**Background**

Machine shops and assembly lines load castings, gearboxes and fixtures of up to 300 kg by hand and with a shared overhead crane. They wait for the crane and place parts roughly. We want a floor-standing jib crane with a hand-guided hoist, for one operator at one station. We are a specialist maker of lifting aids and sell through dealers, whose fitters erect and service the crane on site.

**Goals**

- Lift 300 kg at 3 m from the column's centre, and work in to 1.2 m.
- Swing round endlessly, and reach behind machine frames.
- Take the hook from 0.1 m to at least 1.7 m above the floor, at 12 m/min or more with full load.
- Let one hand at the load control the lift, with speed following the hand. In a balance mode, the operator places the load by pushing on it.
- Need a steady push of no more than 100 N at full load and 40 N empty.
- Stay where it is left, loaded or empty.
- Let a dealer's fitter renew the lifting parts that wear with hand tools, with the crane standing.

**Constraints**

- Volume: 200 a year. Works cost: at most €5,500.
- Supply: 230 V single phase, 1.8 kW. Many stations have no compressed air.
- Floor fixing: six M20 anchors on a 410 mm circle.
- Height under ducts: 3.2 m. Total mass: at most 450 kg.
- Duty: two shifts, 30 full lifts an hour, in a dry hall at 5 to 40 °C.
- The load stays up if power fails. An emergency stop is within the operator's reach. Each crane passes a proof load of 125%.
- Our trade is steel fabrication and machining. Tooling money covers three plastic moulds, and two fitters build the hoists on a bench.

# The design

**What 300 kg at 3 m does**

The load and a 4 kg handle pull the rope with 304 × 9.81 = 3.0 kN. With the arm straight, the load tilts the column with 2.94 × 3 = 8.8 kN m. The arms and handle add about 1.7, so I design for 10.5 kN m. At the elbow it is about 4.8 kN m. With the outer arm square to the inner one, the same 4.8 kN m twists the head.

**Layout**

| Choice | Taken | Alternative | Why it loses |
|---|---|---|---|
| Arms | two of 1.5 m, folding | 3 m beam with trolley | cannot reach behind a machine frame |
| Lifting | servo motor and rope drum | air cylinder | 3.0 kN at 6 bar needs an 80 mm bore, and many stations have no air |
| Hoist's place | over the column | at the tip | 40 kg at 3 m adds 1.2 kN m, and 360 kg m² to swing by hand |
| Motor | beside the drum | in line with it | reaches 65 + 115 + 178 = 358 mm to one side; the covers now end at 270 |

The arms have no motors. The operator is already at the load, and two more drives would only add cost. The rope runs level above both arms, 138 mm over the inner arm's centre line, and drops at the tip. The hoist's top is 2850 mm above the floor.

**Column and slew**

The column is a 203 × 12 tube: 10.5 kN m / 325 cm³ = 32 MPa. Six anchors on a 205 mm radius see about 10.5 / (3 × 0.205) = 17 kN each at most.

A hollow spindle is welded to the head and turns in two taper roller bearings 32922 inside the column. They span 220 mm over their outer faces, so each takes about 10.5 / 0.22 = 48 kN, against a static rating near 220. The journal is 110 outside and 68 inside: 10.5 kN m / 112 cm³ = 94 MPa. A fixed post inside the spindle carries the mains slip ring, which makes the swing endless. A spring-loaded shoe rubs on the post with 30 N m.

**Head and arms**

Two 12 mm plates grip the inner arm in an 82 mm slot. Two decks and a rib close them to a box against the twist. Four fitted bolts with 17 mm shanks, 110 × 172 apart, take about 9.6 / (4 × 0.102) = 24 kN each in double shear, or 52 MPa.

The inner tube is 140 × 80 × 10 and works at about 9.3 kN m / 127 cm³ = 73 MPa at the front bolts. The outer tube is 100 × 80 × 6, at about 75 MPa beside its first cable hole.

**Holding the elbow**

The 65 mm pin runs in two needle bearings with centres 112 mm apart: 4.8 / 0.112 = 43 kN each, against about 98 static.

The rope crosses this joint and tries to turn it. Two guide pulleys on a swivelling plate lead it past. If the plate swivelled on the elbow's axis, the rope would pass that axis by 33 mm at full fold, giving 3.0 × 33 = 99 N m. With the swivel 24 mm ahead of the axis, the worst distance is 18 mm, or 54 N m.

A constant brake of 70 N m, which holds that with 30% in hand, would also drag on an empty hook: 70 N m / 1.5 m = 47 N, over the 40 N limit. So the outer arm rests on a phenolic ring whose friction grows with the load, about 8 N m empty and 55 at 300 kg. A small brake, with its disc springs nested in pairs, adds 16. Loaded, 71 N m hold against 54; empty, the elbow follows 24 / 1.5 = 16 N.

**Lift drive**

The drum's pitch diameter is 120 mm, so it needs 3.0 × 60 = 180 N m. A 4.8 N m, 3000 rpm motor drives it through a 40:1 planetary reducer and a spur pair of 28 and 49 teeth, 70:1 in all. At 90% efficiency that gives 300 N m, and 3000 / 70 × 0.377 = 16 m/min. The reducer carries 180 / 1.75 = 103 N m of its rated 200. The motor's spring brake must hold 8 N m, which is 560 N m at the drum.

Lowering returns 0.8 kW for 7 s. At 30 lifts an hour that averages 47 W into a 200 W resistor.

The 5 mm rope breaks at 16 kN, 5.3 times its load. At the lowest hook 2.6 turns stay on the drum.

**Grip and hook**

The load hangs through a 1000 kg in-line cell, which serves the balance mode and the overload stop. The grip slides on the load shaft on ball bushes and hangs from its own small cell, so that the controller reads the hand apart from the load. The stop button is on the handle. The hook turns on a thrust bearing.

**Materials and processes**

| Pieces | Material | Process and what it asks |
|---|---|---|
| Base, head, fork and tip plates | S355 | laser, weld; seats bored or reamed after welding |
| Column and arm tubes | S355 | sawn stock, welded |
| Spindle, elbow hub | S355 | turned; seats finished after welding |
| Elbow pin, drum shaft, gears | 42CrMo4 | turned, hardened where they run, ground; teeth hobbed |
| Drum, sheave, pulleys | C45 | turned |
| Bearing housing | ductile iron | sand cast, machined |
| Hoist body | A356 | sand cast with 1.5° draft, machined seats |
| Hoist side plates | 6061-T6 | laser, bored |
| Hoist covers, switch box, gear case | ABS, ABS, PA6-GF30 | the three moulds; one cover fits both sides |
| Handle shells | PA12 | powder printed, since no mould is left for them |
| Rope bush | phosphor bronze | turned |

Motor, drive, reducer, bearings, cells, slip ring, safety relay, the grip's rubber sleeve, hook and rope are bought.

**Cables**

Mains enters at the column's foot, passes an isolator at 1100 mm, and rises through post and slip ring to the hoist. One eight-core cable runs inside both arm tubes, with loops at the head and elbow. A coiled cable round the rope follows the handle.

**Building and changing the rope**

The slew bearings are set on the bench and lowered into the column as one unit, on twelve M10 screws. The finished hoist is bolted to the inner arm, which drops between the head plates. The outer arm, pin and pulleys follow, then the handle.

For a new rope, the guide slides out of the hoist's nose and opens the way to the drum's anchor. The rope's ends are 10 mm across and pass the 11 mm guide slot and tip bush. One guide pulley, the tip's keeper pin and its guard come off first.

**Check against the brief**

- 300 kg at 3 m: met at rest, since the highest stress above, 94 MPa, is under a third of S355's yield. The welds' fatigue at 480 full lifts a day isn't shown and must be worked out before release; proof load to be tested. At full fold one guide pulley turns the rope alone, and its bearing sees 7.1 kN in that test, against 7.8 static.
- Inner reach: met, 0.97 m at the 142° fold.
- Endless swing, reach behind frames: met, the slew has no stop and the elbow folds 142° to either side.
- Hook height: met, 0.03 to 1.91 m; sag takes about 0.03 off the top.
- Speed: met, 16 m/min.
- Hand control and balance mode: to be tested.
- Push: to be tested. Loaded and folded, the elbow may need (71 + 54 + 19) / 1.5 = 96 N, with the pin's lean below. Empty and folded, the slew needs 30 / 0.97 = 31 N plus bearing drag.
- Staying put: to be tested. Loaded, 30 N m of slew drag against 10.5 kN m allows the column to lean only 3 mm per metre, so it must be set plumb. The elbow's 71 − 54 = 17 N m in hand, against 4.8 kN m, allows little more. At full fold the load twists the inner tube and leans the pin by about 5 mm per metre, which takes 4.8 kN m × 0.79 × 0.005 = 19 N m. So the elbow can drift, and the tube must be made stiffer; a harder brake would soon pass 100 N of push.
- Rope change: to be tested, as is renewing pulleys, sheave, tip bush and motor brake with hand tools.
- Supply: met, 0.8 / 0.9 = 0.9 kW at the motor's shaft and 0.05 for the 24 V side leave 0.85 of the 1.8 kW at 230 V for losses.
- Floor fixing: met, six M20 on 410.
- Height: met, 2.85 m.
- Mass: estimated at 350 to 400 kg; to be weighed.
- Duty: to be tested in a 40 °C hall; a full lift takes 60% of the motor's continuous torque.
- Power failure and stop: brake sized at three times the load; to be tested.
- Tooling: met for moulds, three allowed and three used. A moulded rubber grip would need a small press mould besides, and the tooling money doesn't stretch to that, so the grip is a bought rubber sleeve, cut to length and glued onto its tube. The patterns for the two sand castings are still to be priced.
- Cost and volume: not costed; parts and hours must be added up against €5,500, and the two fitters' time against 200 hoists a year. Hand-moved arms, stock tubes, one cover for both sides and printed shells serve it.

Two more weak spots remain. The tip sinks by an estimated 29 mm under full load, since I keep the tubes slim. The rope bends at 100 / 5 = 20 diameters on the guide pulleys and the tip sheave. Full lifts for 1.9 h a day are class M6, for which ISO 4308 asks 22.4 diameters and a rope of 5.6 times its load. Both are missed: pulleys and sheave must grow to 112 mm pitch diameter, and the rope must break at 17 kN. Guide pulleys of 70 mm would allow a shorter swivelling plate, but they bend the rope at 14 diameters, and a rope tired by tight bends can break and drop the load. The rope must be inspected there.

design.py (build123d, millimetres) builds the pieces and their assembly, and ends with product, the parts list, where each made piece names the folder of its shop programs. Its other words: bodies: what moves as one, the first standing still; joins: how the copies of a body hold; joints: a tree, each at 0 in the pose drawn; stops: copies that meet at the end of a range; couples: gears, screws, belts and cables; springs: their two ends; cables: drawn only; order: each copy with the way it comes from, and how far; show: about six seconds of the product at work; stands: false if it is held, hung or bolted down; mounted: what a wall, door or bench holds; carries: the load of its use; yearly: how many are made in a year; spec: the ratings, loads, sizes and flows of such a product; drives: what moves each axis; tools: tool points with their payload; unit: two parts of one bought reducer or screw. Part 1 of 4:

FILE: design.py
import math
from functools import cache

from build123d import *


# Folding jib with servo rope hoist, 300 kg at 3 m.
# Arm frames: x along the arm, y to its left, z up from the inner arm's centre line.
# Hoist frame: x along the arm, y up, z along the drum to the arm's right.
# Handle frame: z along the rope from the shells' underside, the display toward -y.

# ---------------------------------------------------------------- main sizes
COLUMN_H, ARM_Z = 2310, 2650
INNER_L, OUTER_L = 1500, 1500
ROPE_D, ROPE_Z = 5, 138
ELBOW_POSE, ELBOW_FOLD = 24, 142.3
HANDLE_Z, HANDLE_POSE = 1705, -25
LIFT_UP, LIFT_DOWN = 520, 1365
PAYLOAD = 300
PLATE, HEAVY_PLATE, THIN_PLATE = 12, 20, 6
EDGE_BREAK = 0.3  # cut edges that a hand meets are chamfered so far before welding and painting; small plates are tumbled instead
PITCH = {3: 0.5, 4: 0.7, 5: 0.8, 6: 1, 8: 1.25, 10: 1.5, 12: 1.75, 16: 2, 20: 2.5}
CLEAR = {3: 3.4, 4: 4.5, 5: 5.5, 6: 6.6, 8: 9, 10: 11, 12: 13.5, 16: 17.5, 20: 22}
CORE = {3: 2.5, 4: 3.3, 5: 4.2, 6: 5, 8: 6.8, 10: 8.5, 12: 10.2, 16: 14}
GLAND, GLAND_PITCH = 16, 1.5
DOWEL = 6
FITTED_D, FITTED_THREAD = 17, 27  # shank and thread length of DIN 609 bolts M16

# ---------------------------------------------------------------- column
BASE_D, BASE_HOLE, ANCHORS, ANCHOR_R = 480, 100, 6, 205
RIB_FOOT, RIB_TOP, RIB_H, RIB_TOE = 100, 25, 160, 15
COLUMN_D, COLUMN_WALL = 203, 12
LIP_D, LIP_T, LIP_BREAK, FLANGE_T, CAP_H, CAP_BORE = 218, 20, 0.5, 48, 58, 168  # the housing's flange runs on under the lip, flush with the column
GIRTH_LAND, GIRTH_ANGLE = 1.5, 60  # root face and bevel of the cap's weld; it opens inward, and needs no root gap as the root is ground out from outside
COLUMN_L = COLUMN_H - FLANGE_T - CAP_H - HEAVY_PLATE
GIRTH_H = ((COLUMN_D - CAP_BORE) / 2 - GIRTH_LAND) * math.tan(math.radians(GIRTH_ANGLE))
CAP_OUT = [(COLUMN_D / 2, -CAP_H), (COLUMN_D / 2, 0)]
CAP_IN = [(COLUMN_D / 2 - GIRTH_LAND, -CAP_H), (CAP_BORE / 2, GIRTH_H - CAP_H), (CAP_BORE / 2, -1.5), (CAP_BORE / 2 + 1.5, 0)]
FLANGE_BOLT_R, FLANGE_BOLTS, FLANGE_START, FLANGE_CBORE, FLANGE_THREAD = 93, 12, 15, (18, 11), 26  # M10, grade 12.9, at 70 N m
GROMMET_HOLE = 24
SWITCH_Z, SWITCH_SIDE, COLUMN_EARTH, INLET_Z = 1100, 30, -28, 260
BOX_W, BOX_H, BOX_POST, BOX_WALL, BOX_SCREW = 90, 110, 45, 3, 45
BOX_FRONT = COLUMN_D / 2 + BOX_POST + BOX_WALL
ISOLATOR_HOLES, ISOLATOR_DEPTH, DIAL_T = [(x, y) for x in (-24, 24) for y in (-24, 24)], 36, 5

# ---------------------------------------------------------------- slew, z from the column's top
HUB_D, TIGHT, NEEDLE_TIGHT, BALL_TIGHT = 120, 0.05, 0.04, 0.02  # what a seat is bored under the ring that is pressed into it; less where a bearing's play can't be set
SLEW_D, SLEW_OD, SLEW_T, SLEW_SEAL_W = 110, 150, 25, 12  # ISO 355 bearing 32922 and DIN 3760 seal 120 x 150 x 12
SLEW_SEATS, HOUSING_L, HOUSING_BORE, GREASE_Z, GREASE_WAY, NIPPLE_THREAD = (-209, -39), 262, 126, -14, 3, 8
HOUSING_R, SLEW_SEAT_R, SLEW_R = CAP_BORE / 2 - 0.1, (SLEW_OD - TIGHT) / 2, SLEW_D / 2 - 0.015  # the load turns with the cones, so they slide on
NECK_FILLET, NECK_SUNK, CAGE_ROOM = 5, 3, (140, 4)  # the fillet under the flange is sunk, clear of cap and screws; diameter and depth behind each cup
HOUSING_NECK = [(HOUSING_R, -FLANGE_T - NECK_FILLET - 4 * NECK_SUNK), (HOUSING_R - NECK_SUNK, -FLANGE_T - NECK_FILLET - NECK_SUNK), (HOUSING_R - NECK_SUNK, -FLANGE_T, NECK_FILLET)]
HOUSING_OUT = [(HOUSING_R - 1, -HOUSING_L), (HOUSING_R, 2 - HOUSING_L), *HOUSING_NECK, (COLUMN_D / 2, -FLANGE_T), (COLUMN_D / 2, -LIP_T),
               (LIP_D / 2 - LIP_BREAK, -LIP_T), (LIP_D / 2, LIP_BREAK - LIP_T), (LIP_D / 2, -5), (LIP_D / 2 - 5, 0)]
CUP_SHOULDER = [(SLEW_SEAT_R, 0), (CAGE_ROOM[0] / 2, 0), (CAGE_ROOM[0] / 2, CAGE_ROOM[1]), (HOUSING_BORE / 2, 2 * CAGE_ROOM[1])]
HOUSING_IN = [(SLEW_OD / 2 + 0.5, -HOUSING_L), (SLEW_OD / 2 + 0.5, SLEW_SEATS[0] - SLEW_T), (SLEW_SEAT_R, SLEW_SEATS[0] - SLEW_T + 2), *[(r, SLEW_SEATS[0] + z) for r, z in CUP_SHOULDER],
              *[(r, SLEW_SEATS[1] - z) for r, z in reversed(CUP_SHOULDER)], (SLEW_SEAT_R, -1), (SLEW_OD / 2 + 1, 0)]
FLOOR_D, FLOOR_SCREW_R, SMALL_THREAD = 167, 79.5, 12
NUT_D, NUT_PITCH, NUT_OD, NUT_H, NUT_Z, SHOULDER_Z = 100, 2, 130, 18, SLEW_SEATS[0] - SLEW_T, SLEW_SEATS[1] + SLEW_T
NUT_SCREW, PORT_PLUG, PORT_PITCH, PORT_ANGLE = (8, 12), (10, 8), 1, 45  # the nut's locking screw, and the DIN 906 plug of the port that a key reaches it by
SPINDLE_LOW, SPINDLE_TOP, SPINDLE_BORE, SLEW_BRAKE_Z = NUT_Z - NUT_H - 4, 169, 68, 87
STEM_BUSH, STEM_BUSH_Z = (70, 30), 124  # ISO 3547 bush 65 x 70 x 30
SPINDLE_OUT = [(NUT_D / 2 - 1.5, SPINDLE_LOW), (NUT_D / 2, SPINDLE_LOW + 1.5), (NUT_D / 2, NUT_Z), (NUT_D / 2 - 1.5, NUT_Z), (NUT_D / 2 - 1.5, NUT_Z + 4), (SLEW_R - 1, NUT_Z + 4), (SLEW_R, NUT_Z + 6),
               (SLEW_R, SHOULDER_Z, 1.5), (HUB_D / 2 - 1, SHOULDER_Z), (HUB_D / 2, SHOULDER_Z + 2), (HUB_D / 2, SPINDLE_TOP - 1), (HUB_D / 2 - 1, SPINDLE_TOP)]
SPINDLE_IN = [(SPINDLE_BORE / 2, SPINDLE_LOW), (SPINDLE_BORE / 2, STEM_BUSH_Z), (STEM_BUSH[0] / 2, STEM_BUSH_Z), (STEM_BUSH[0] / 2, SPINDLE_TOP - 1), (STEM_BUSH[0] / 2 + 1, SPINDLE_TOP)]
JOURNAL_D = 65
JOURNAL_R = JOURNAL_D / 2 - 0.01  # of the elbow's pin and of the slew's brake post
STEM_D, STEM_BORE, STEM_STEP, STEM_TOP, STEM_SCREW_R = 66, 46, 60, 155, 28
STEM_OUT = [(STEM_D / 2, -HOUSING_L), (STEM_D / 2, STEM_STEP), (JOURNAL_R, STEM_STEP + 1), (JOURNAL_R, STEM_TOP - 2), (JOURNAL_R - 0.8, STEM_TOP)]
STEM_IN = [(STEM_BORE / 2, -HOUSING_L), (STEM_BORE / 2, STEM_TOP)]
SLIP_D, SLIP_L, SLIP_FLANGE, SLIP_FLATS = 45, 60, (64, 4), 18
LID_D, LID_RIM, LID_H, LID_SPIGOT, LID_SCREW_R, LID_SLOT = 88, 4, 12, 4, 39.5, (30, SLIP_FLATS + 0.6, 8)
LID_OUT = [(STEM_BUSH[0] / 2 - 1, -LID_SPIGOT), (STEM_BUSH[0] / 2 - 0.05, 1 - LID_SPIGOT), (STEM_BUSH[0] / 2 - 0.05, 0), (LID_D / 2, 0), (LID_D / 2, LID_RIM - 0.5), (LID_D / 2 - 0.5, LID_RIM), (22, LID_RIM), (20, LID_H)]

# ---------------------------------------------------------------- both friction brakes, z out from the pivot's axis
BRAKE_FLAT, BRAKE_L, BRAKE_W, BRAKE_SCREW, BRAKE_BOLT_L = 58, 76, 30, 27, 30
SHOE_HOLE, SHOE_D, SHOE_FRONT, SHOE_BACK, PRESSURE_T = 25.5, 25.3, 29.5, 39, 4
DISC_BORE, DISC_D = 12.2, 25  # DIN 2093
# Thickness, height as pressed, number of springs, and how many lie nested the same way. Slew: A 25, 2.05 high when free, 2.65 kN and 30 N m. Elbow: B 25 in pairs, 1.6 high when free, 1.6 kN and 16 N m.
DISC_STACKS = ((1.5, 1.68, 4, 1), (0.9, 1.15, 8, 2))

# ---------------------------------------------------------------- elbow, z from the hub's lower face
HUB_H, HUB_BORE, ELBOW_HUB_Z, CHEEK_GAP, SLIP_FIT = 164, 70, -90, 2, 0.03
NEEDLE_OD, NEEDLE_W, NEEDLE_IN = 85, 28, 12  # needle roller bearings NKS 65 run on the hardened pin and take only the tilting moment
SEAL_W, INNER_SEAL, INNER_SEAL_SUNK = 10, (80, 8), 10  # DIN 3760 seals 65 x 85 x 10 and 65 x 80 x 8 keep the grease off friction ring and brake
SEAT, NEEDLE_SEAT_R = NEEDLE_IN + NEEDLE_W, (NEEDLE_OD - NEEDLE_TIGHT) / 2
HUB_OUT = [(HUB_D / 2 - 1, 0), (HUB_D / 2, 1), (HUB_D / 2, HUB_H - 0.5), (HUB_D / 2 - 0.5, HUB_H)]
HUB_END = [(NEEDLE_OD / 2 + 1, 0), (NEEDLE_SEAT_R, 1), (NEEDLE_SEAT_R, SEAT), (INNER_SEAL[0] / 2 + 0.5, SEAT), (INNER_SEAL[0] / 2, SEAT + 1), (INNER_SEAL[0] / 2, SEAT + INNER_SEAL_SUNK), (HUB_BORE / 2, SEAT + INNER_SEAL_SUNK)]
HUB_IN = HUB_END + [(r, HUB_H - z) for r, z in reversed(HUB_END)]
# The outer arm and its load rest on a friction ring in the hub's top, so the elbow's drag grows with the load, as the rope's torque does: 8 N m empty, 55 N m at 300 kg
RING_GROOVE, RING_TRACK = (94, 114, 1.5), (118, 0.5)  # bore, outside and depth in the hub; diameter and depth of the bare face under the upper cheek
RING = (RING_GROOVE[0] + 0.2, RING_GROOVE[1] - 0.2, RING_GROOVE[2] + CHEEK_GAP + RING_TRACK[1])
PIN_HEAD_D, PIN_FLOAT, PIN_TOP, PIN_THREAD = 72, 0.5, 176, 23
PIN_HEAD_Z = -CHEEK_GAP - HEAVY_PLATE - PIN_FLOAT
PIN_SCREW_R, PIN_SCREW_ANGLES = 23, (80, 150, 210, 280)
PIN_OUT = [(PIN_HEAD_D / 2 - 2, PIN_HEAD_Z - 10), (PIN_HEAD_D / 2, PIN_HEAD_Z - 8), (PIN_HEAD_D / 2, PIN_HEAD_Z), (JOURNAL_R, PIN_HEAD_Z), (JOURNAL_R, PIN_TOP - 2.5), (JOURNAL_D / 2 - 1.2, PIN_TOP)]
CHEEK_BORE, PLUG_D, PLUG_CBORE, PLUG_Z = 80, 100, (14, 8.5), HUB_H + CHEEK_GAP
PLUG_RIM = PLUG_Z + HEAVY_PLATE
PLUG_TOP, PLUG_DOWEL_Z, PLUG_DOWEL_DEPTH, CHEEK_KEYWAY = PLUG_RIM + 3, PLUG_RIM - 5, 20, (DOWEL + 0.1, CHEEK_BORE / 2 + 5)
PLUG_OUT = [(CHEEK_BORE / 2 - 1, PLUG_Z), (CHEEK_BORE / 2 - 0.02, PLUG_Z + 2), (CHEEK_BORE / 2 - 0.02, PLUG_RIM), (PLUG_D / 2, PLUG_RIM), (PLUG_D / 2, PLUG_TOP)]
PLUG_IN = [(JOURNAL_D / 2 + 0.6, PLUG_Z), ((JOURNAL_D + SLIP_FIT) / 2, PLUG_Z + 0.6), ((JOURNAL_D + SLIP_FIT) / 2, PIN_TOP), (0, PIN_TOP), (0, PLUG_TOP)]
# The pulleys' plate swivels on a stub of the plug that stands ahead of the axis, so that the rope passes the axis by 18 mm at most
STUB_X, STUB_D, STUB_BUSH_D, STUB_RING = 24, 35, 39, (40, 50, 2.5)  # ISO 3547 bush 35 x 39 x 20 on a DIN 988 support ring
SHAFT_CLIP = (33, 1.6)  # groove for DIN 471 circlip 35 x 1.5, here and on the drum's shaft
STUB_R, STUB_CLIP_Z = STUB_D / 2 - 0.01, PLUG_TOP + STUB_RING[2] + HEAVY_PLATE + 0.1
STUB_OUT = [(STUB_RING[1] / 2, PLUG_TOP), (STUB_R, PLUG_TOP, STUB_RING[2]), (STUB_R, STUB_CLIP_Z + 3.3), (STUB_R - 0.6, STUB_CLIP_Z + 3.9)]

# ---------------------------------------------------------------- head and inner arm
ARM_W, INNER_H, INNER_WALL, INNER_R = 80, 140, 10, 15
SLOT_W = ARM_W + 2  # between the head plates
HEAD_REAR, HEAD_BACK, HEAD_FRONT = math.sqrt((HUB_D / 2) ** 2 - (SLOT_W / 2) ** 2), 165, 325  # the plates' inner rear edges touch the spindle
HEAD_BEVEL, SADDLE_BEVEL = 30, 9  # degrees on the plates' rear edges; depth at 45 degrees on the saddles of decks and inner tube; the weld metal in these grooves is left out
SADDLE_R = HUB_D / 2 + 0.1
HEAD_FOOT, HEAD_SHELF, HEAD_CHIN, HEAD_TOP = -328, -177, -258, 122
HEAD_OUTLINE = [(HEAD_REAR, HEAD_FOOT, 0), (HEAD_BACK - 10, HEAD_FOOT, 60), (HEAD_FRONT, HEAD_CHIN, 80), (HEAD_FRONT, HEAD_TOP, 8), (HEAD_BACK, HEAD_TOP, 20), (HEAD_BACK, HEAD_SHELF, 50), (HEAD_REAR, HEAD_SHELF, 0)]
BAR, BAR_L, BAR_LEAD, ROOT_X = 32, SLOT_W - 0.2, 1.5, (190, 300)
HEAD_RIB_X, HEAD_RIB_Z, RIB_HOLE_Z = 175, (-310, -INNER_H / 2 - BAR), -145  # the arm's rear bar sits on the rib
DECK_Z, DECK_REAR, DECK_HOLE = (HEAD_SHELF - 8 - PLATE, -300), 48, 20
ROOT_BOLTS = [(x, side * (INNER_H + BAR) / 2) for x in ROOT_X for side in (-1, 1)]
HOIST_FACE, HOIST_PILOT = 85, 40
HOIST_BOLTS = [(y, z) for y in (-56, 56) for z in (-50, 50)]
INNER_START = HOIST_FACE + PLATE
INNER_END = INNER_L - math.sqrt((HUB_D / 2) ** 2 - (ARM_W / 2 - INNER_WALL) ** 2) - 0.1
INNER_GLANDS = (245, 1345)
BUFFER_X, BUFFER_Z, BUFFER_D, BUFFER_H = 1300, 20, 50, 30

# ---------------------------------------------------------------- fork, outer arm and tip
OUTER_H, OUTER_WALL, OUTER_R = 100, 6, 9
FORK_LOW, FORK_HIGH = ELBOW_HUB_Z - CHEEK_GAP, ELBOW_HUB_Z + HUB_H + CHEEK_GAP
CHEEK_W, CHEEK_REAR, CHEEK_R, WEB_X, FORK_END, CHIN_X, CHIN_Z = 130, -72, 32, 135, 315, 260, -58
WEB_W = ARM_W + 4  # its corners stay off the inner arm for the buffers' stroke
OUTER_START, OUTER_END, OUTER_LOW = WEB_X + PLATE, OUTER_L - 145, FORK_HIGH - OUTER_H
OUTER_GLANDS = (360, 1280)
PULLEY_Y, PULLEY_D, PULLEY_ROOT = 54, 106, 95  # the rims stand closer than the rope is thick; it bends at 20 diameters
GROOVE_R, GROOVE_FLANK = 2.75, 20
BALL_D, BALL_OD, BALL_W, BALL_SHOULDER = 25, 52, 15, 44  # ISO 15 bearing 6205
PULLEY_PLATE_Z, PULLEY_PLATE = ELBOW_HUB_Z + PLUG_TOP + STUB_RING[2], (64, 150, 26)  # width, length, corner radius
POST_D, POST_BORE, POST_SUNK = 32, 12.5, 3
POST_H = ROPE_Z - BALL_W / 2 - PULLEY_PLATE_Z - HEAVY_PLATE + POST_SUNK
SHIM = (17, 24, 1)  # DIN 988, picked at assembly to fill the welded and painted gap between the tip plates
SPACER_H = ARM_W / 2 - BALL_W / 2 - SHIM[2]
PULLEY_OUT = [(PULLEY_D / 2 - 3, -11.5), (PULLEY_D / 2, -8.5), (PULLEY_D / 2, 8.5), (PULLEY_D / 2 - 1.5, 10)]
PULLEY_IN = [(BALL_OD / 2 + 0.5, -11.5), ((BALL_OD - BALL_TIGHT) / 2, -11), ((BALL_OD - BALL_TIGHT) / 2, BALL_W / 2), (BALL_SHOULDER / 2, BALL_W / 2), (BALL_SHOULDER / 2, 10)]
SHEAVE_PITCH, SHEAVE_D, SHEAVE_W = 100, 112, 24
SHEAVE_AT = (-SHEAVE_PITCH / 2, ROPE_Z - SHEAVE_PITCH / 2)
BORE_CLIP = (55, 2.15)  # groove for DIN 472 circlip 52 x 2
SHEAVE_OUT = [(SHEAVE_D / 2 - 2, -SHEAVE_W / 2), (SHEAVE_D / 2, 2 - SHEAVE_W / 2), (SHEAVE_D / 2, SHEAVE_W / 2 - 2), (SHEAVE_D / 2 - 2, SHEAVE_W / 2)]
SHEAVE_IN = [(BALL_SHOULDER / 2, -SHEAVE_W / 2), (BALL_SHOULDER / 2, -BALL_W / 2), ((BALL_OD - BALL_TIGHT) / 2, -BALL_W / 2), ((BALL_OD - BALL_TIGHT) / 2, SHEAVE_W / 2 - 0.5), (BALL_OD / 2 + 0.5, SHEAVE_W / 2)]
TIP_FRONT, TIP_REAR, TIP_LOW, TIP_TOP, TIP_KNEE = 20, -210, 28, 165, -58
TIP_OUTLINE = [(TIP_REAR, OUTER_LOW, 2), (OUTER_END - OUTER_L, OUTER_LOW, 10), (TIP_KNEE, TIP_LOW, 10), (TIP_FRONT, TIP_LOW, 0), (TIP_FRONT, TIP_TOP, 0), (-80, TIP_TOP, 12), (TIP_REAR, FORK_HIGH + 10, 4)]
TIP_SLOPE = math.degrees(math.atan2(TIP_LOW - OUTER_LOW, TIP_KNEE - OUTER_END + OUTER_L))
TIP_FLOOR_L, KEEPER_PIN_Z, GUARD_SCREW_Z, GUARD_T = 92, 150, (62, 150), 10
BRACKET_T, BRACKET_W, BRACKET_TOP, BRACKET_TOE, BRACKET_X, BRACKET_SCREW_Z, CUP_SCREW_Y = 3, 40, 52, 17, 10, 42, 27
CUP_TOP, CUP_H, CUP_D, CUP_FLOOR, CUP_RIM, BUSH_D = TIP_LOW - 2 * BRACKET_T, 58, 82, 6, 11, 20
CUP_OUT = [(CUP_D / 2 - 1, -CUP_H), (CUP_D / 2, 1 - CUP_H), (CUP_D / 2, -CUP_RIM), (44, 1 - CUP_RIM), (45, 2 - CUP_RIM), (45, -1), (44, 0)]
CUP_IN = [(39.8, -CUP_H), (37, -CUP_H, 2.5), (37, -CUP_FLOOR), (BUSH_D / 2, -CUP_FLOOR), (BUSH_D / 2, 0)]
CUP_FLUTE, CUP_FLUTES = (10, 1.5), (35, 145, 215, 325)  # diameter and depth; where they lie
BUSH_BORE, BUSH_LOW, BELL_D, BELL_R, BUSH_CLIP = 11, -36, 38, 25, (19, 1.3)  # the rope's terminal passes; groove for DIN 471 circlip 20 x 1.2
BUSH_OUT = [(BELL_D / 2 - 0.5, BUSH_LOW), (BELL_D / 2, BUSH_LOW + 0.5), (BELL_D / 2, -CUP_FLOOR), (BUSH_D / 2 - 0.03, -CUP_FLOOR), (BUSH_D / 2 - 0.03, 3), (BUSH_D / 2 - 0.5, 3.5)]
BUSH_IN = [(17, BUSH_LOW), (BUSH_BORE / 2, BUSH_LOW + 8, BELL_R), (BUSH_BORE / 2, 2.5), (BUSH_BORE / 2 + 1, 3.5)]

# ---------------------------------------------------------------- hoist
HOIST_Z = 60
HOIST_SHAPE = (-230, 83, 140, 55, 48, 30)  # rear, front, half height, rear and front corner cuts, corner radius
BODY_HALF, LIP_HALF, BODY_WALL, LIP_INSET, DRAFT = 75, 87, 14, 5.5, 1.5
PAD_Y, PAD_HALF, PAD_STOCK, PILOT_H, PAD_THREAD = (-132, 15), 70, 5, 3, 21
NOSE_D, NOSE_END, NOSE_CORE, NOSE_BORE, NOSE_DEPTH = 108, 115, 86, 92, 26
NOSE_Y, NOSE_SEAM = ROPE_Z - HOIST_Z, 2.2
BELLY, BELLY_HALF = [(-62, -110, 0), (-62, -150, 5), (28, -150, 12), (82, -127, 0), (82, -110, 0)], 62
CAST_STOCK, REAR_FLAT = 3, -226.5  # the body stands on its machined back while nose and arm face are cut
INSIDE_HALF, SIDE_T = 50, 15
PILLAR_X, PILLAR_Y, PILLAR_EDGE, PILLAR_THREAD, DOWEL_DEPTH = (-140, -28), 116, 105, 18, 12
PILLAR_SCREWS = [(x + 9, side * PILLAR_Y) for x in PILLAR_X for side in (-1, 1)]
PILLAR_DOWELS = [(PILLAR_X[0] - 9, -PILLAR_Y), (PILLAR_X[1] - 9, PILLAR_Y)]
PILLAR_SPOT, PILLAR_CORNER = (74, 32, 110), 7  # machined seat: length, width, centre height
HOIST_GLANDS, GLAND_SPOT = [(-84, 32), (-84, -32)], (26, 138)
COVER_SCREW_X, COVER_SCREW_Z = (-150, 5), 81
COVER_WALL, COVER_L = 3, 195
COVER_FILLET, COVER_CREASE, SCOOP_R = COVER_WALL / 2, 20, 2  # inside, where walls meet at more than so many degrees; in the facet's corners
COVER_ROWS = [(0, -228, 81, 138, 53.8, 46.8, 28), (14, -227.7, 80.7, 137.7, 53.6, 46.6, 27.7), (120, -206, 78, 133, 42, 47, 24), (170, -191, 75, 125, 30, 46, 22), (190, -181, 73, 101, 22, 34, 16), (COVER_L, -174, 67, 93, 19, 31, 12)]
COVER_DROPS = (0, 0, 0, 1, 2, COVER_WALL)  # of the same rows inside
SCOOP_ROWS, SCOOP_FLANK = [(84, -128, 14, 136), (COVER_L + 1, -152, 34, 96)], 50  # the facet that slopes to the end panel, above and below: z, rear, front, half height
RATING_AT, RATING_PLATE = (-131, 20), (50, 80, 0.5)
LOUVRES, LOUVRE_START, LOUVRE_STEP, LOUVRE = 14, 24, 11, (62, 4)
MODULE, PINION_TEETH, WHEEL_TEETH, BACKLASH, REDUCTION = 3, 28, 49, 0.1, 40
DRUM_PITCH_D, DRUM_LEAD, DRUM_GROOVE, DRUM_GROOVE_R = 120, 6, 1.9, 2.7  # round groove to DIN 15061
DRUM_AT = (-10, NOSE_Y - DRUM_PITCH_D / 2)
MOTOR_AT = (DRUM_AT[0] - MODULE * (PINION_TEETH + WHEEL_TEETH) / 2, DRUM_AT[1])
DRUM_ROOT = (DRUM_PITCH_D - ROPE_D) / 2
DRUM_R, DRUM_Z, DRUM_WEB = DRUM_ROOT + DRUM_GROOVE, (-30, 46), -3
# The rope's end dives out of the groove over a round ramp, skewed away from the loaded turns, and its pressed stop seats in a slotted pocket
ANCHOR_Z, ANCHOR_SKEW, RAMP_R, RAMP_ANGLE, RAMP_W = 33, 4, 30, 50, 6
POCKET_D, POCKET_SEAT, POCKET_END, ROPE_STOP, STOP_SCREW_X = 10.5, 20, 68, (10, 12), 37  # along the pocket, from the ramp's end
POCKET = (Pos(-DRUM_PITCH_D / 2, 0, ANCHOR_Z) * Rot(-ANCHOR_SKEW, 0, 0) * Pos(RAMP_R, 0, 0) * Rot(0, 0, RAMP_ANGLE)
          * Plane((-RAMP_R, 0, 0), x_dir=(0, -1, 0), z_dir=(-1, 0, 0)).location)
SHAFT_D, SHAFT_OD, SHAFT_W, COLLAR_D = 35, 62, 14, 42  # ISO 15 bearing 6007
SHAFT_GROUND = SHAFT_D + 0.01  # k5: the inner rings turn under the load and are pressed on
SHAFT_SEAT, SHAFT_BORE, SHOULDER_D, PLATE_DOWEL = INSIDE_HALF + 3, SHAFT_OD - 0.03, SHAFT_OD - 8, DOWEL + 0.05
GEAR_Z, WHEEL_END, PINION_HUB_Z = (72, 97), 107, 58
SHAFT_ENDS, DOG_SLOT = (-SHAFT_SEAT - SHAFT_W - 9, WHEEL_END + 6), (4, 5)  # the slot drives the limit switch: width, depth
SHAFT_CLIP_Z = (-SHAFT_SEAT - SHAFT_W - SHAFT_CLIP[1], WHEEL_END)
SHAFT_OUT = [(SHAFT_D / 2 - 1, SHAFT_ENDS[0]), (SHAFT_GROUND / 2, SHAFT_ENDS[0] + 1), (SHAFT_GROUND / 2, -SHAFT_SEAT), (COLLAR_D / 2, -SHAFT_SEAT), (COLLAR_D / 2, DRUM_WEB), (SHAFT_GROUND / 2, DRUM_WEB), (SHAFT_GROUND / 2, SHAFT_ENDS[1] - 1), (SHAFT_D / 2 - 1, SHAFT_ENDS[1])]
KEY_W, KEY_H, KEY_SUNK, KEY_WAY = 10, 8, 5, 20.8  # DIN 6885 A
SHAFT_KEYS = [(25, 50), (87, 32)]  # middle, length
HUB_FIT = SHAFT_D / 2 + 0.015
DRUM_OUT = [(DRUM_R, DRUM_Z[0]), (DRUM_R, DRUM_Z[1]), (COLLAR_D / 2 + 2, DRUM_Z[1]), (COLLAR_D / 2 + 2, SHAFT_SEAT - 2), (COLLAR_D / 2, SHAFT_SEAT)]
DRUM_IN = [(48, DRUM_Z[0]), (47, DRUM_Z[0] + 1), (47, DRUM_WEB), (HUB_FIT + 1, DRUM_WEB), (HUB_FIT, DRUM_WEB + 1), (HUB_FIT, SHAFT_SEAT)]
WHEEL_R, PINION_R = MODULE * (WHEEL_TEETH + 2) / 2, MODULE * (PINION_TEETH + 2) / 2
WHEEL_OUT = [(COLLAR_D / 2, SHAFT_SEAT + SHAFT_W), (COLLAR_D / 2 + 5, GEAR_Z[0]), (COLLAR_D / 2 + 5, GEAR_Z[0] + 1), (WHEEL_R, GEAR_Z[0] + 1), (WHEEL_R, GEAR_Z[1] - 1), (29, GEAR_Z[1] - 1), (29, WHEEL_END - 1), (28, WHEEL_END)]
WHEEL_IN = [(HUB_FIT + 0.8, SHAFT_SEAT + SHAFT_W), (HUB_FIT, SHAFT_SEAT + SHAFT_W + 0.8), (HUB_FIT, WHEEL_END)]
OUTPUT_D, OUTPUT_L, OUTPUT_KEY, REDUCER_PILOT, REDUCER_SCREW_R, REDUCER_L = 22, 46, (6, 28, 13.8), 68, 40, 115  # 90 mm planetary reducer
PINION_OUT = [(19, PINION_HUB_Z), (20, PINION_HUB_Z + 1), (20, GEAR_Z[0]), (PINION_R, GEAR_Z[0]), (PINION_R, GEAR_Z[1])]
PINION_IN = [(OUTPUT_D / 2 + 0.8, PINION_HUB_Z), (OUTPUT_D / 2 + 0.015, PINION_HUB_Z + 0.8), (OUTPUT_D / 2 + 0.015, GEAR_Z[1])]
CLAMP_AT = (15, 4, 15 - REDUCER_L)
MOTOR_FRAME, MOTOR_PILOT, MOTOR_SCREW_R, MOTOR_SHAFT = 100, 95, 57.5, 19  # IEC 60072 flange FF115
SIDE_OUTLINE = [(-166, -124, 4), (-108, -124, 3), (-108, -90, 8), (-60, -90, 8), (-60, -124, 3), (26, -124, 4), (50, -100, 4), (50, 100, 4), (26, 124, 4), (-166, 124, 4), (-187, 103, 4), (-187, -103, 4)]
TRAY_OUTLINE = [(-187, -102, 12), (-108, -102, 3), (-108, -90, 8), (-60, -90, 8), (-60, -102, 3), (45, -102, 12), (45, 102, 12), (-187, 102, 12)]
CABLE_SLOT = (-105, 87, 60, 18)  # centre, length, width
TRAY_T, TRAY_POSTS, TRAY_POST = 4, [(x, y) for x in (-170, 37) for y in (-93, 93)], 60
KEEPER_D, KEEPER_THREAD = 20, 18
KEEPERS = [(DRUM_AT[0] + 73.5 * math.cos(math.radians(a)), DRUM_AT[1] + 73.5 * math.sin(math.radians(a))) for a in (125, -125)]
CASE_WALL, CASE_H, CASE_DRAFT, CASE_LID_T, CASE_ROOM = 2.5, 50, 0.6, 3, (WHEEL_R + 2, PINION_R + 3)  # the room is taken at the lid
CASE_FLOOR_X, CASE_RELIEF = 44, (CASE_ROOM[0] + CASE_WALL + 1, 0.5)  # the case has a floor where it overhangs the gear plate; radius and play of its seat in the body
CASE_BOSS, CASE_KEEPER_R, CASE_FILLET = 5, 7.5, 1.5
CASE_SCREWS = [(x + (r + CASE_BOSS) * math.cos(math.radians(a)), y + side * (r + CASE_BOSS) * math.sin(math.radians(a)))
               for (x, y), r, angles in zip((DRUM_AT, MOTOR_AT), CASE_ROOM, ((50, 108), (130,))) for a in angles for side in (-1, 1)]
CASE_BAY, CASE_NIPPLE = (-96, -29), (-86, 25)  # a bay under the mesh, for the grease nipple: its corner; the nipple's x, and its depth under the lid
LIMIT_POST, LIMIT_FLANGE, LIMIT_D, LIMIT_L, LIMIT_SCREW_R = 15, 2.5, 56, 40, 38
GUIDE_L, GUIDE_SLOT, GUIDE_DIMPLE = 12, (56, BUSH_BORE), (6.2, 1.45)  # the rope's terminal passes the slot
GUIDE_X = NOSE_END - NOSE_DEPTH
GUIDE_OUT = [(NOSE_BORE / 2 - 1, 0), (NOSE_BORE / 2 - 0.1, 1.5), (NOSE_BORE / 2 - 0.1, GUIDE_L - 1), (NOSE_BORE / 2 - 1, GUIDE_L)]
DRIVE_AT, DRIVE_HOLES = (-68, 10), [(x, y) for x in (-88, 88) for y in (-50, 50)]
RESISTOR_AT, RESISTOR_HOLES = (-106, -70), [(-74, 0), (74, 0)]  # on the bearing plate, which leads its heat into the body
RELAY_AT, RELAY, RELAY_HOLES = (-68, -73), (100, 22.5, 112), [(-56, 0), (56, 0)]
SUPPLY_AT, SUPPLY_HOLES = (-8, -43), [(x, y) for x in (-37, 37) for y in (-31, 31)]
CONTACTOR_AT, CONTACTOR_HOLES = (-96, -63), [(-29, 0), (29, 0)]
FILTER_AT, FILTER_HOLES = (-159, -61), [(-22, 0), (22, 0)]
BOARD_T, BOARD_POST = 1.6, 10
CONTROLLER_AT, CONTROLLER, CONTROLLER_HOLES = (-14, 44), (100, 76), [(x, y) for x in (-45, 45) for y in (-33, 33)]
CONTROLLER_PLUGS = {"supply": (-31, 31), "coil": (-16, 31), "limits": (1, 31), "handle": (24, 31), "brake": (-31, -31), "drive": (-12, -31), "safety": (23, -31), "rescue": (43, 12)}

# ---------------------------------------------------------------- handle
BAND_Z, SHELL_TOP, SHELL_WALL, TOP_T = (22, 71), 117, 2.5, 4
LOWER_ROWS = [(0, 82, -52, 40), (BAND_Z[0] - 4, 108, -76, 51), (BAND_Z[0], 111, -78, 53)]  # height, width, front, back
BAND_ROWS = [(BAND_Z[0], 113, -79, 54), (BAND_Z[0] + 5, 116, -81, 55), (BAND_Z[1] - 5, 116, -81, 55), (BAND_Z[1], 113, -79, 54)]
UPPER_ROWS = [(BAND_Z[1], 111, -78, 53), (SHELL_TOP, 95, -53, 48)]
SHELL_R, SHELL_TIES, TIE_SEAT = 30, [(x, y) for x in (-38, 38) for y in (-58, 33)], 17
TOP_ROW, TOP_SCREWS, SOCKET_X = (SHELL_TOP, 92, -51, 46), [(x, y) for x in (-25, 25) for y in (-32, 28)], 34
STOP_Z, STOP_SUNK = 94, 8
STOP_LEAN = math.degrees(math.atan2(UPPER_ROWS[1][2] - UPPER_ROWS[0][2], SHELL_TOP - BAND_Z[1]))
STOP_SEAT = Location((0, UPPER_ROWS[0][2] + (STOP_Z - BAND_Z[1]) * math.tan(math.radians(STOP_LEAN)), STOP_Z), (90 - STOP_LEAN, 0, 0)) * Pos(0, 0, -STOP_SUNK)
PORT_AT, PORT_FLOOR = (-18, 90), 44
PANEL_Z, BUTTON_X, DISPLAY = 47, 21, (22, 20)
SENSOR_Y, SENSOR_D = -39, 6
CHIN_PANEL = (30, 16, 0.6)
HANDLE_BOARD_AT, HANDLE_BOARD, HANDLE_BOARD_HOLES = (0, -51, 26), (62, 42), [(x, y) for x in (-27, 27) for y in (-17, 17)]
HANDLE_PLUGS = {"hoist": (16, 16), "load": (3, 16), "grip": (-7, 16), "hand": (-17, 16), "tool": (-14, -16), "buttons": (0.6, -16), "display": (14, -16)}
CELL_D, CELL_H, STUD_L = 34, 60, 18
LOCK_PIN, CELL_PIN = (3, 32), 13  # ISO 8752 spring pins lock the hook's nut and, so far in from the cell's ends, both studs
NECK_Z, NECK_D, NECK_TOP, TERMINAL_THREAD, TERMINAL_TOP, SLEEVE_SCREW_Z = SHELL_TOP + TOP_T, 32, 205, 22, 82, 160
TOMMY_D, TOMMY_Z = 6, (140, 44)  # cross holes in neck and load shaft, for the bar that tightens them
NECK_OUT = [(5, SHELL_TOP - STUD_L), (6, SHELL_TOP - STUD_L + 1), (6, NECK_Z), (NECK_D / 2 - 0.5, NECK_Z), (NECK_D / 2, NECK_Z + 0.5), (NECK_D / 2, NECK_TOP - 1), (NECK_D / 2 - 1, NECK_TOP)]
SLEEVE_D, CARRIER_D, CARRIER_Z = 46, 98, (202, 208)
CARRIER_OUT = [(SLEEVE_D / 2, NECK_Z), (SLEEVE_D / 2, CARRIER_Z[0] - 5), (SLEEVE_D / 2 + 5, CARRIER_Z[0]), (CARRIER_D / 2 - 2, CARRIER_Z[0]), (CARRIER_D / 2, CARRIER_Z[0] + 2), (CARRIER_D / 2, CARRIER_Z[1]),
               (SLEEVE_D / 2, CARRIER_Z[1]), (SLEEVE_D / 2 - 2, CARRIER_Z[1] + 6)]
CARRIER_IN = [(NECK_D / 2 + 0.7, NECK_Z), (NECK_D / 2 + 0.2, NECK_Z + 0.5), (NECK_D / 2 + 0.2, CARRIER_Z[1] + 6)]
SLEEVE_FLUTE, SLEEVE_FLUTES, SLEEVE_FLUTE_L = (16, 1.5), 8, 72
SLEEVE_THREAD, HOOK_PIN, HOOK_HOLE = 11, 10, 10.2  # ISO 7379 shoulder screw
HOOK_WASHER = (8.4, 16, 3)  # spans the screw's plain neck, so that the whole nut sits on thread
LOAD_D, LOAD_TOP, SWIVEL_TOP, THRUST_OD, THRUST_H = 20, SHELL_TOP - CELL_H, -153, 35, 10  # ISO 104 thrust bearing 51104
THRUST_Z, LOAD_R = SWIVEL_TOP - 6 - THRUST_H, LOAD_D / 2 - 0.004
HEAVY_WASHER, LOAD_LOW = (13, 30, 6), THRUST_Z - 24  # DIN 7349
CASTLE = (10, 15, 16, 3.5)  # DIN 935 nut M12: height to the slots and over all, crown, slot
CASTLE_PIN_Z, PUNCH_HOLE = THRUST_Z - HEAVY_WASHER[2] - CASTLE[0] - 2, 4
LOAD_OUT = [(5, LOAD_LOW), (6, LOAD_LOW + 1), (6, THRUST_Z), (LOAD_D / 2 - 0.3, THRUST_Z), (LOAD_R, THRUST_Z + 0.6), (LOAD_R, LOAD_TOP - 1), (LOAD_D / 2 - 0.5, LOAD_TOP),
            (4.8, LOAD_TOP), (4.8, LOAD_TOP + 3), (6, LOAD_TOP + 3), (6, LOAD_TOP + STUD_L - 1), (5, LOAD_TOP + STUD_L)]
SWIVEL_D, SWIVEL_LOW, SWIVEL_THREAD, SWIVEL_PITCH, SWIVEL_LOCK_Z = 50, -207, 40, 1.5, -200
SWIVEL_OUT = [(SWIVEL_D / 2 - 1, SWIVEL_LOW), (SWIVEL_D / 2, SWIVEL_LOW + 1), (SWIVEL_D / 2, SWIVEL_TOP - 2), (SWIVEL_D / 2 - 2, SWIVEL_TOP)]
SWIVEL_IN = [(SWIVEL_THREAD / 2, SWIVEL_LOW), (SWIVEL_THREAD / 2, SWIVEL_LOW + 15), (19.2, SWIVEL_LOW + 15), (19.2, THRUST_Z - 1), ((THRUST_OD - TIGHT) / 2, THRUST_Z + 1), ((THRUST_OD - TIGHT) / 2, THRUST_Z + THRUST_H), (10.5, THRUST_Z + THRUST_H), (10.5, SWIVEL_TOP)]
CLEVIS_LOW, CLEVIS_FLATS, CLEVIS_SLOT, CLEVIS_ROOT, HOOK_BOLT_Z = -243, 30, 12, -212, -229
CLEVIS_OUT = [(15, CLEVIS_LOW), (19, CLEVIS_LOW + 4), (19, CLEVIS_ROOT), (23, CLEVIS_ROOT), (23, SWIVEL_LOW), (18.8, SWIVEL_LOW), (18.8, SWIVEL_LOW + 3), (SWIVEL_THREAD / 2, SWIVEL_LOW + 3), (SWIVEL_THREAD / 2, SWIVEL_LOW + 11), (19, SWIVEL_LOW + 12)]
GRIP_LOW, GRIP_TOP, GRIP_D, TUBE_D, TUBE_BORE, BUSH_L, TUBE_FLANGE, TUBE_TOP = -151, -1.5, 40, 32, 28, 30, 54, 10  # linear ball bushes 20 x 28 x 30
TUBE_OUT = [(TUBE_D / 2, GRIP_LOW), (TUBE_D / 2, TUBE_TOP - 7), (TUBE_FLANGE / 2, TUBE_TOP - 7), (TUBE_FLANGE / 2, TUBE_TOP)]
TUBE_IN = [(TUBE_BORE / 2, GRIP_LOW), (TUBE_BORE / 2, GRIP_LOW + BUSH_L), (11, GRIP_LOW + BUSH_L), (11, TUBE_TOP - BUSH_L), (TUBE_BORE / 2, TUBE_TOP - BUSH_L), (TUBE_BORE / 2, TUBE_TOP)]
LINK_Y, LINK_D, LINK_THREAD, GRIP_CELL_H = 22, 8, 10, 17
LINK_L, LINK_WAIST, TUBE_FLATS = SHELL_TOP - TUBE_TOP - GRIP_CELL_H, (3.5, 58), 40  # the flats keep a twist of the grip off its cell
LINK_HALF = [(LINK_WAIST[0] / 2, LINK_WAIST[1] / 2), (LINK_D / 2, LINK_WAIST[1] / 2), (LINK_D / 2, LINK_L / 2 - 0.5), (LINK_D / 2 - 0.5, LINK_L / 2)]
LINK_OUT = [(r, -z) for r, z in reversed(LINK_HALF)] + LINK_HALF
SIGNAL_D = 6
COIL_R, COIL_D, COIL_TURNS, COIL_LOW_PITCH = 44.25, 6.5, 23, 14
COIL_LOW, COIL_HIGH = HANDLE_Z + CARRIER_Z[1] + COIL_D / 2, ARM_Z + CUP_TOP - CUP_H + 12
COIL_TOP_PITCH = 2 * (COIL_HIGH - COIL_LOW) / COIL_TURNS - COIL_LOW_PITCH
CLIP_T, CLIP_W, CLIP_SCREW, CLIP_BACK = 1, 10, 9.5, (12, 7)  # DIN 72571 clips, so many degrees from the coil's upper and lower end
CUP_CLIP = (Rot(0, 0, 180 - CLIP_BACK[0]) * Pos(CUP_D / 2, 0, COIL_HIGH - ARM_Z - CUP_TOP - COIL_TOP_PITCH * CLIP_BACK[0] / 360)
            * Plane((0, 0, 0), x_dir=(0, 2 * math.pi * COIL_R, COIL_TOP_PITCH), z_dir=(1, 0, 0)).location)
DISH_CLIP = Rot(0, 0, ELBOW_POSE - HANDLE_POSE + CLIP_BACK[1]) * Pos(COIL_R, 0, CARRIER_Z[1]) * Rot(0, 0, 90)

UP = (Align.CENTER, Align.CENTER, Align.MIN)
DOWN = (Align.CENTER, Align.CENTER, Align.MAX)
CUT = Mode.SUBTRACT


# ================================================================ sketches and hole forms
def half_section(outside, inside=()):
    """Half of a turned piece: both lists are (radius, z), from below; a third size rounds that corner."""
    corners = [*outside, *reversed(inside or [(0, outside[0][1]), (0, outside[-1][1])])]
    with BuildSketch(Plane.XZ) as s:
        Polygon(*[c[:2] for c in corners], align=None)
        for r, z, radius in (c for c in corners if len(c) == 3):
            fillet(s.vertices().sort_by_distance((r, z, 0))[0], radius)
    return s.sketch


def rounded(corners, z=0):
    """An outline through (x, y, corner radius), anticlockwise."""
    with BuildSketch(Plane.XY.offset(z)) as s:
        Polygon(*[c[:2] for c in corners], align=None)
        for x, y, r in corners:
            if r:
                fillet(s.vertices().sort_by_distance((x, y, 0))[0], r)
    return s.sketch


def hoist_section(z, rear, front, half, rear_cut, front_cut, r, inset=0):
    """The hoist's eight-sided outline, drawn in by inset."""
    rear, front, half, less = rear + inset, front - inset, half - inset, inset * (2 - math.sqrt(2))
    top = [(front, half - front_cut + less), (front - front_cut + less, half), (rear + rear_cut - less, half), (rear, half - rear_cut + less)]
    return rounded([(x, y, r - inset) for x, y in top + [(x, -y) for x, y in reversed(top)]], z)


def shell_section(z, width, front, back, inset=0):
    with BuildSketch(Plane.XY.offset(z)) as s:
        with Locations((0, (front + back) / 2)):
            RectangleRounded(width - 2 * inset, back - front - 2 * inset, SHELL_R - inset)
    return s.sketch


def rope_groove(root_r, rim_r):
    """A round-bottomed groove with straight flanks, about z = 0."""
    a = math.radians(GROOVE_FLANK)
    r, z = root_r + GROOVE_R * (1 - math.sin(a)), GROOVE_R * math.cos(a)
    mouth = z + (rim_r + 1 - r) * math.tan(a)
    with BuildSketch(Plane.XZ) as s:
        with BuildLine():
            ThreePointArc((r, -z), (root_r, 0), (r, z))
            Polyline((r, z), (rim_r + 1, mouth), (rim_r + 1, -mouth), (r, -z))
        make_face()
    return s.sketch


def gear_outline(teeth, z):
    """Involute teeth, 20 degrees, the first on +x."""
    pitch = MODULE * teeth / 2
    base, root, tip = pitch * math.cos(math.radians(20)), pitch - 1.25 * MODULE, pitch + MODULE
    involute = lambda r: math.tan(math.acos(min(base / r, 1))) - math.acos(min(base / r, 1))
    half = lambda r: (math.pi * MODULE / 2 - BACKLASH) / (2 * pitch) + involute(pitch) - involute(r)
    polar = lambda r, a: (r * math.cos(a), r * math.sin(a))
    radii, step = [root + (tip - root) * k / 7 for k in range(8)], 2 * math.pi / teeth
    with BuildSketch(Plane.XY.offset(z)) as s:
        with BuildLine():
            for a in (k * step for k in range(teeth)):
                Spline(*[polar(r, a - half(r)) for r in radii])
                ThreePointArc(polar(tip, a - half(tip)), polar(tip, a), polar(tip, a + half(tip)))
                Spline(*[polar(r, a + half(r)) for r in reversed(radii)])
                ThreePointArc(polar(root, a + half(root)), polar(root, a + step / 2), polar(root, a + step - half(root)))
        make_face()
    return s.sketch


def drill_depth(m, thread):
    return thread + 3 * PITCH[m]


def drilled(d, depth):
    """A drilled hole with its point, down from z = 0."""
    with BuildPart() as p:
        revolve(half_section([(0.01, -depth - 0.3 * d), (d / 2, -depth), (d / 2, 0)]), Axis.Z)
    return p.part


def tapped(m, thread):
    """A blind metric thread, drilled three pitches deeper."""
    with BuildPart() as p:
        add(drilled(CORE[m], drill_depth(m, thread)))
        Cylinder(m / 2, thread, align=DOWN)
    return p.part


def facing(at, normal):
    """A place on a face: its z points out of the face."""
    return Plane(at, z_dir=normal).location


def circle_of(r, count, start=0):
    return [(r * math.cos(math.radians(start + 360 * k / count)), r * math.sin(math.radians(start + 360 * k / count))) for k in range(count)]


def about(centre, spots):
    return [(centre[0] + x, centre[1] + y) for x, y in spots]


# ================================================================ column
def make_base_plate():
    with BuildPart() as p:
        with BuildSketch():
            Circle(BASE_D / 2)
            Circle(BASE_HOLE / 2, mode=CUT)  # vent and drain
            with PolarLocations(ANCHOR_R, ANCHORS):
                Circle(CLEAR[20] / 2, mode=CUT)
        extrude(amount=HEAVY_PLATE)
    return p.part


def make_base_rib():
    with BuildPart() as p:
        extrude(rounded([(10, 0, 0), (RIB_FOOT, 0, 0), (RIB_FOOT, RIB_TOE, 5), (RIB_TOP, RIB_H, 5), (0, RIB_H, 0), (0, 10, 0)]), PLATE)
    return p.part

def make_column_tube():
    with BuildPart() as p:
        with BuildSketch():
            Circle(COLUMN_D / 2)
            Circle(COLUMN_D / 2 - COLUMN_WALL, mode=CUT)
        extrude(amount=COLUMN_L)
        for z, d in ((SWITCH_Z, GROMMET_HOLE), (SWITCH_Z + COLUMN_EARTH, 4), (SWITCH_Z - BOX_SCREW, 5), (SWITCH_Z + BOX_SCREW, 5), (INLET_Z, GLAND)):
            with Locations(facing((COLUMN_D / 2, 0, z - HEAVY_PLATE), (1, 0, 0))):
                Cylinder(d / 2, 2 * COLUMN_WALL, align=DOWN, mode=CUT)
    return p.part


FLANGE_HOLES = circle_of(FLANGE_BOLT_R, FLANGE_BOLTS, FLANGE_START)


def make_column_cap():
    """Welded through onto the tube from inside; the root is ground out from outside, sealed and dressed flush. Bore and face are ground true after that."""
    with BuildPart() as p:
        revolve(half_section(CAP_OUT, CAP_IN), Axis.Z)
        with Locations(*FLANGE_HOLES):
            add(tapped(10, FLANGE_THREAD), mode=CUT)
    return p.part


def box_form(inset):
    """The switch box's outside, or the room in it."""
    with BuildPart() as p:
        with BuildSketch(Plane.XY.offset(BOX_FRONT - inset)):
            RectangleRounded(BOX_W - 2 * inset, BOX_H - 2 * inset, 8 - inset)
        extrude(amount=-BOX_FRONT / 2, taper=-1)
        fillet(p.edges().group_by(Axis.Z)[-1], 4.5 - inset)
    return p.part


def make_switch_box():
    """Saddles the column, which lies along y."""
    with BuildPart() as p:
        add(box_form(0))
        add(box_form(BOX_WALL), mode=CUT)
        Cylinder(COLUMN_D / 2, 2 * BOX_H, rotation=(90, 0, 0), mode=CUT)
        with Locations((0, -BOX_SCREW), (0, BOX_SCREW)):
            Hole(CLEAR[5] / 2)
        Hole(6)  # isolator's shaft
        with Locations(*ISOLATOR_HOLES):
            Hole(CLEAR[4] / 2)
    return p.part


# ================================================================ pivots
GREASE_PORT = facing((LIP_D / 2, 0, GREASE_Z), (1, 0, 0))
NUT_PORT = Rot(0, 0, PORT_ANGLE) * facing((HOUSING_R, 0, NUT_Z - NUT_H / 2), (1, 0, 0))
PIN_SCREWS = [spot for angle in PIN_SCREW_ANGLES for spot in circle_of(PIN_SCREW_R, 1, angle)]


def make_bearing_housing():
    """Hangs in the column by its flange; the slew is built and set in it on the bench."""
    with BuildPart() as p:
        revolve(half_section(HOUSING_OUT, HOUSING_IN), Axis.Z)
        with Locations(*FLANGE_HOLES):
            CounterBoreHole(CLEAR[10] / 2, FLANGE_CBORE[0] / 2, FLANGE_CBORE[1], FLANGE_T)
        with Locations(*[facing((x, y, -HOUSING_L), (0, 0, -1)) for x, y in circle_of(FLOOR_SCREW_R, 4)]):
            add(tapped(4, SMALL_THREAD), mode=CUT)
        with Locations(GREASE_PORT):
            add(tapped(6, NIPPLE_THREAD), mode=CUT)
            Cylinder(GREASE_WAY / 2, (LIP_D - CAGE_ROOM[0]) / 2, align=DOWN, mode=CUT)
        with Locations(NUT_PORT):
            Hole(PORT_PLUG[0] / 2, 2 * PORT_PLUG[1])
    return p.part


def make_housing_floor():
    """Shuts the grease in, and carries the brake post and the mains cable's gland."""
    with BuildPart() as p:
        with BuildSketch():
            Circle(FLOOR_D / 2)
            Circle(GLAND / 2, mode=CUT)
            with PolarLocations(STEM_SCREW_R, 4):
                Circle(CLEAR[5] / 2, mode=CUT)
            with PolarLocations(FLOOR_SCREW_R + 5, 4):
                SlotCenterToCenter(10, CLEAR[4], mode=CUT)
        extrude(amount=THIN_PLATE)
    return p.part


def make_brake_post():
    """Stands still inside the spindle: the slew's brake rubs on it, and the slip ring sits on its top."""
    with BuildPart() as p:
        revolve(half_section(STEM_OUT, STEM_IN), Axis.Z)
        with Locations(*[facing((x, y, -HOUSING_L), (0, 0, -1)) for x, y in circle_of(STEM_SCREW_R, 4)]):
            add(tapped(5, SMALL_THREAD), mode=CUT)
        with Locations((0, 0, STEM_TOP)), PolarLocations(STEM_SCREW_R, 3):
            add(tapped(4, SMALL_THREAD), mode=CUT)
    return p.part


def brake_at(z):
    return Pos(0, 0, z) * Rot(0, -90, 0)


def brake_seat():
    """The flat and the holes that a brake takes out of hub or spindle."""
    with BuildPart() as p:
        with Locations((0, 0, BRAKE_FLAT)):
            Box(BRAKE_L + 2, HUB_D, 10, align=UP)
            Cylinder(SHOE_HOLE / 2, BRAKE_FLAT - SHOE_FRONT, align=DOWN)
            with GridLocations(2 * BRAKE_SCREW, 0, 2, 1):
                add(tapped(6, SMALL_THREAD))
    return p.part


def make_hub():
    with BuildPart() as p:
        revolve(half_section(HUB_OUT, HUB_IN), Axis.Z)
        with Locations(brake_at(HUB_H / 2)):
            add(brake_seat(), mode=CUT)
        with Locations((0, 0, HUB_H - RING_GROOVE[2])):
            add(ring(*RING_GROOVE), mode=CUT)
    return p.part


def make_spindle():
    """Turns with the head, whose plates are welded to it."""
    with BuildPart() as p:
        revolve(half_section(SPINDLE_OUT, SPINDLE_IN), Axis.Z)
        with Locations(brake_at(SLEW_BRAKE_Z)):
            add(brake_seat(), mode=CUT)
        with Locations((0, 0, SPINDLE_TOP)), PolarLocations(LID_SCREW_R, 4, 45):
            add(tapped(4, SMALL_THREAD), mode=CUT)
    return p.part


def make_spindle_cap():
    """Covers the slip ring; the slot in its underside turns the rotor."""
    with BuildPart() as p:
        revolve(half_section(LID_OUT), Axis.Z)
        with BuildSketch(Plane.XY.offset(-LID_SPIGOT)):
            RectangleRounded(*LID_SLOT[:2], 5)
        extrude(amount=LID_SLOT[2], mode=CUT)
        Hole(GLAND / 2)
        with PolarLocations(LID_SCREW_R, 4, 45):
            Hole(CLEAR[4] / 2)
    return p.part


def make_friction_ring():
    with BuildPart() as p:
        add(ring(*RING))
    return p.part


def make_brake_plate():
    with BuildPart() as p:
        with BuildSketch():
            RectangleRounded(BRAKE_L, BRAKE_W, 4)
            Circle(10 / 2, mode=CUT)
            with GridLocations(2 * BRAKE_SCREW, 0, 2, 1):
                Circle(CLEAR[6] / 2, mode=CUT)
        extrude(amount=PLATE)
    return p.part


def make_brake_shoe():
    """Its hollow face lies on the brake post or the elbow's pin, whose axis is y."""
    with BuildPart() as p:
        with Locations((0, 0, SHOE_BACK)):
            Cylinder(SHOE_D / 2, SHOE_BACK - SHOE_FRONT, align=DOWN)
        Cylinder(JOURNAL_R, 2 * SHOE_HOLE, rotation=(90, 0, 0), mode=CUT)
    return p.part


def make_pressure_disc():
    """One lies on the shoe and one under the bolt's tip, with the disc springs between them."""
    with BuildPart() as p:
        Cylinder(SHOE_D / 2, PRESSURE_T, align=UP)
    return p.part


def make_elbow_pin():
    with BuildPart() as p:
        revolve(half_section(PIN_OUT), Axis.Z)
        with Locations(*[(x, y, PIN_TOP) for x, y in PIN_SCREWS]):
            add(tapped(8, PIN_THREAD), mode=CUT)
    return p.part


def make_pin_plug():
    """Centres the pin in the upper cheek and carries the pulleys; a dowel in the cheek's keyway keeps its stub ahead of the axis."""
    with BuildPart() as stub:
        revolve(half_section([(STUB_OUT[0][0], PLUG_RIM), *STUB_OUT]), Axis.Z)
        with Locations((0, 0, STUB_CLIP_Z)):
            add(ring(SHAFT_CLIP[0], STUB_D + 2, SHAFT_CLIP[1]), mode=CUT)
    with BuildPart() as p:
        revolve(half_section(PLUG_OUT, PLUG_IN), Axis.Z)
        with Locations((STUB_X, 0)):
            add(stub.part)
        with Locations(*[(x, y, PLUG_TOP) for x, y in PIN_SCREWS]):
            CounterBoreHole(CLEAR[8] / 2, PLUG_CBORE[0] / 2, PLUG_CBORE[1])
        with Locations(facing((CHEEK_BORE / 2, 0, PLUG_DOWEL_Z), (1, 0, 0))):
            add(drilled(DOWEL, PLUG_DOWEL_DEPTH), mode=CUT)
    return p.part


# ================================================================ head and inner arm
def saddle_bevel():
    """What a weld groove round spindle or hub takes out of a wall whose outer face is z = 0."""
    with BuildPart() as p:
        Cone(SADDLE_R, SADDLE_R + SADDLE_BEVEL, SADDLE_BEVEL, align=DOWN)
    return p.part


def make_head_plate_left():
    """Its rear edge opens outward from the spindle to a groove of 73 degrees. It is welded through, and sealed from inside before the decks go in."""
    with BuildPart() as p:
        extrude(rounded(HEAD_OUTLINE), PLATE)
        with BuildSketch(Plane.XZ):
            Polygon((HEAD_REAR, 0), (HEAD_REAR + PLATE * math.tan(math.radians(HEAD_BEVEL)), 0), (HEAD_REAR, PLATE), align=None)
        extrude(amount=-HEAD_FOOT, mode=CUT)
        with Locations(*ROOT_BOLTS):
            Hole(FITTED_D / 2)  # reamed with the arm on its seat; the faces between them stay bare
    return p.part


def make_head_plate_right():
    with BuildPart() as p:
        add(mirror(make_head_plate_left(), Plane.XY.offset(PLATE / 2), mode=Mode.PRIVATE))
    return p.part


def make_head_rib():
    with BuildPart() as p:
        with BuildSketch():
            with Locations((0, sum(HEAD_RIB_Z) / 2)):
                Rectangle(SLOT_W, HEAD_RIB_Z[1] - HEAD_RIB_Z[0])
            with Locations((0, RIB_HOLE_Z)):
                Circle(GROMMET_HOLE / 2, mode=CUT)  # handle cable
        extrude(amount=PLATE)
    return p.part


def make_head_deck():
    """Two of them close the head to a box against twist; a driver reaches the slew's screws through them"""
    with BuildPart() as p:
        with BuildSketch():
            with Locations((DECK_REAR, 0)):
                Rectangle(HEAD_RIB_X - DECK_REAR, SLOT_W, align=(Align.MIN, Align.CENTER))
            Circle(SADDLE_R, mode=CUT)
            with Locations(FLANGE_HOLES[0], FLANGE_HOLES[-1]):
                Circle(DECK_HOLE / 2, mode=CUT)
        extrude(amount=PLATE)
        with Locations((0, 0, PLATE)):
            add(saddle_bevel(), mode=CUT)
    return p.part
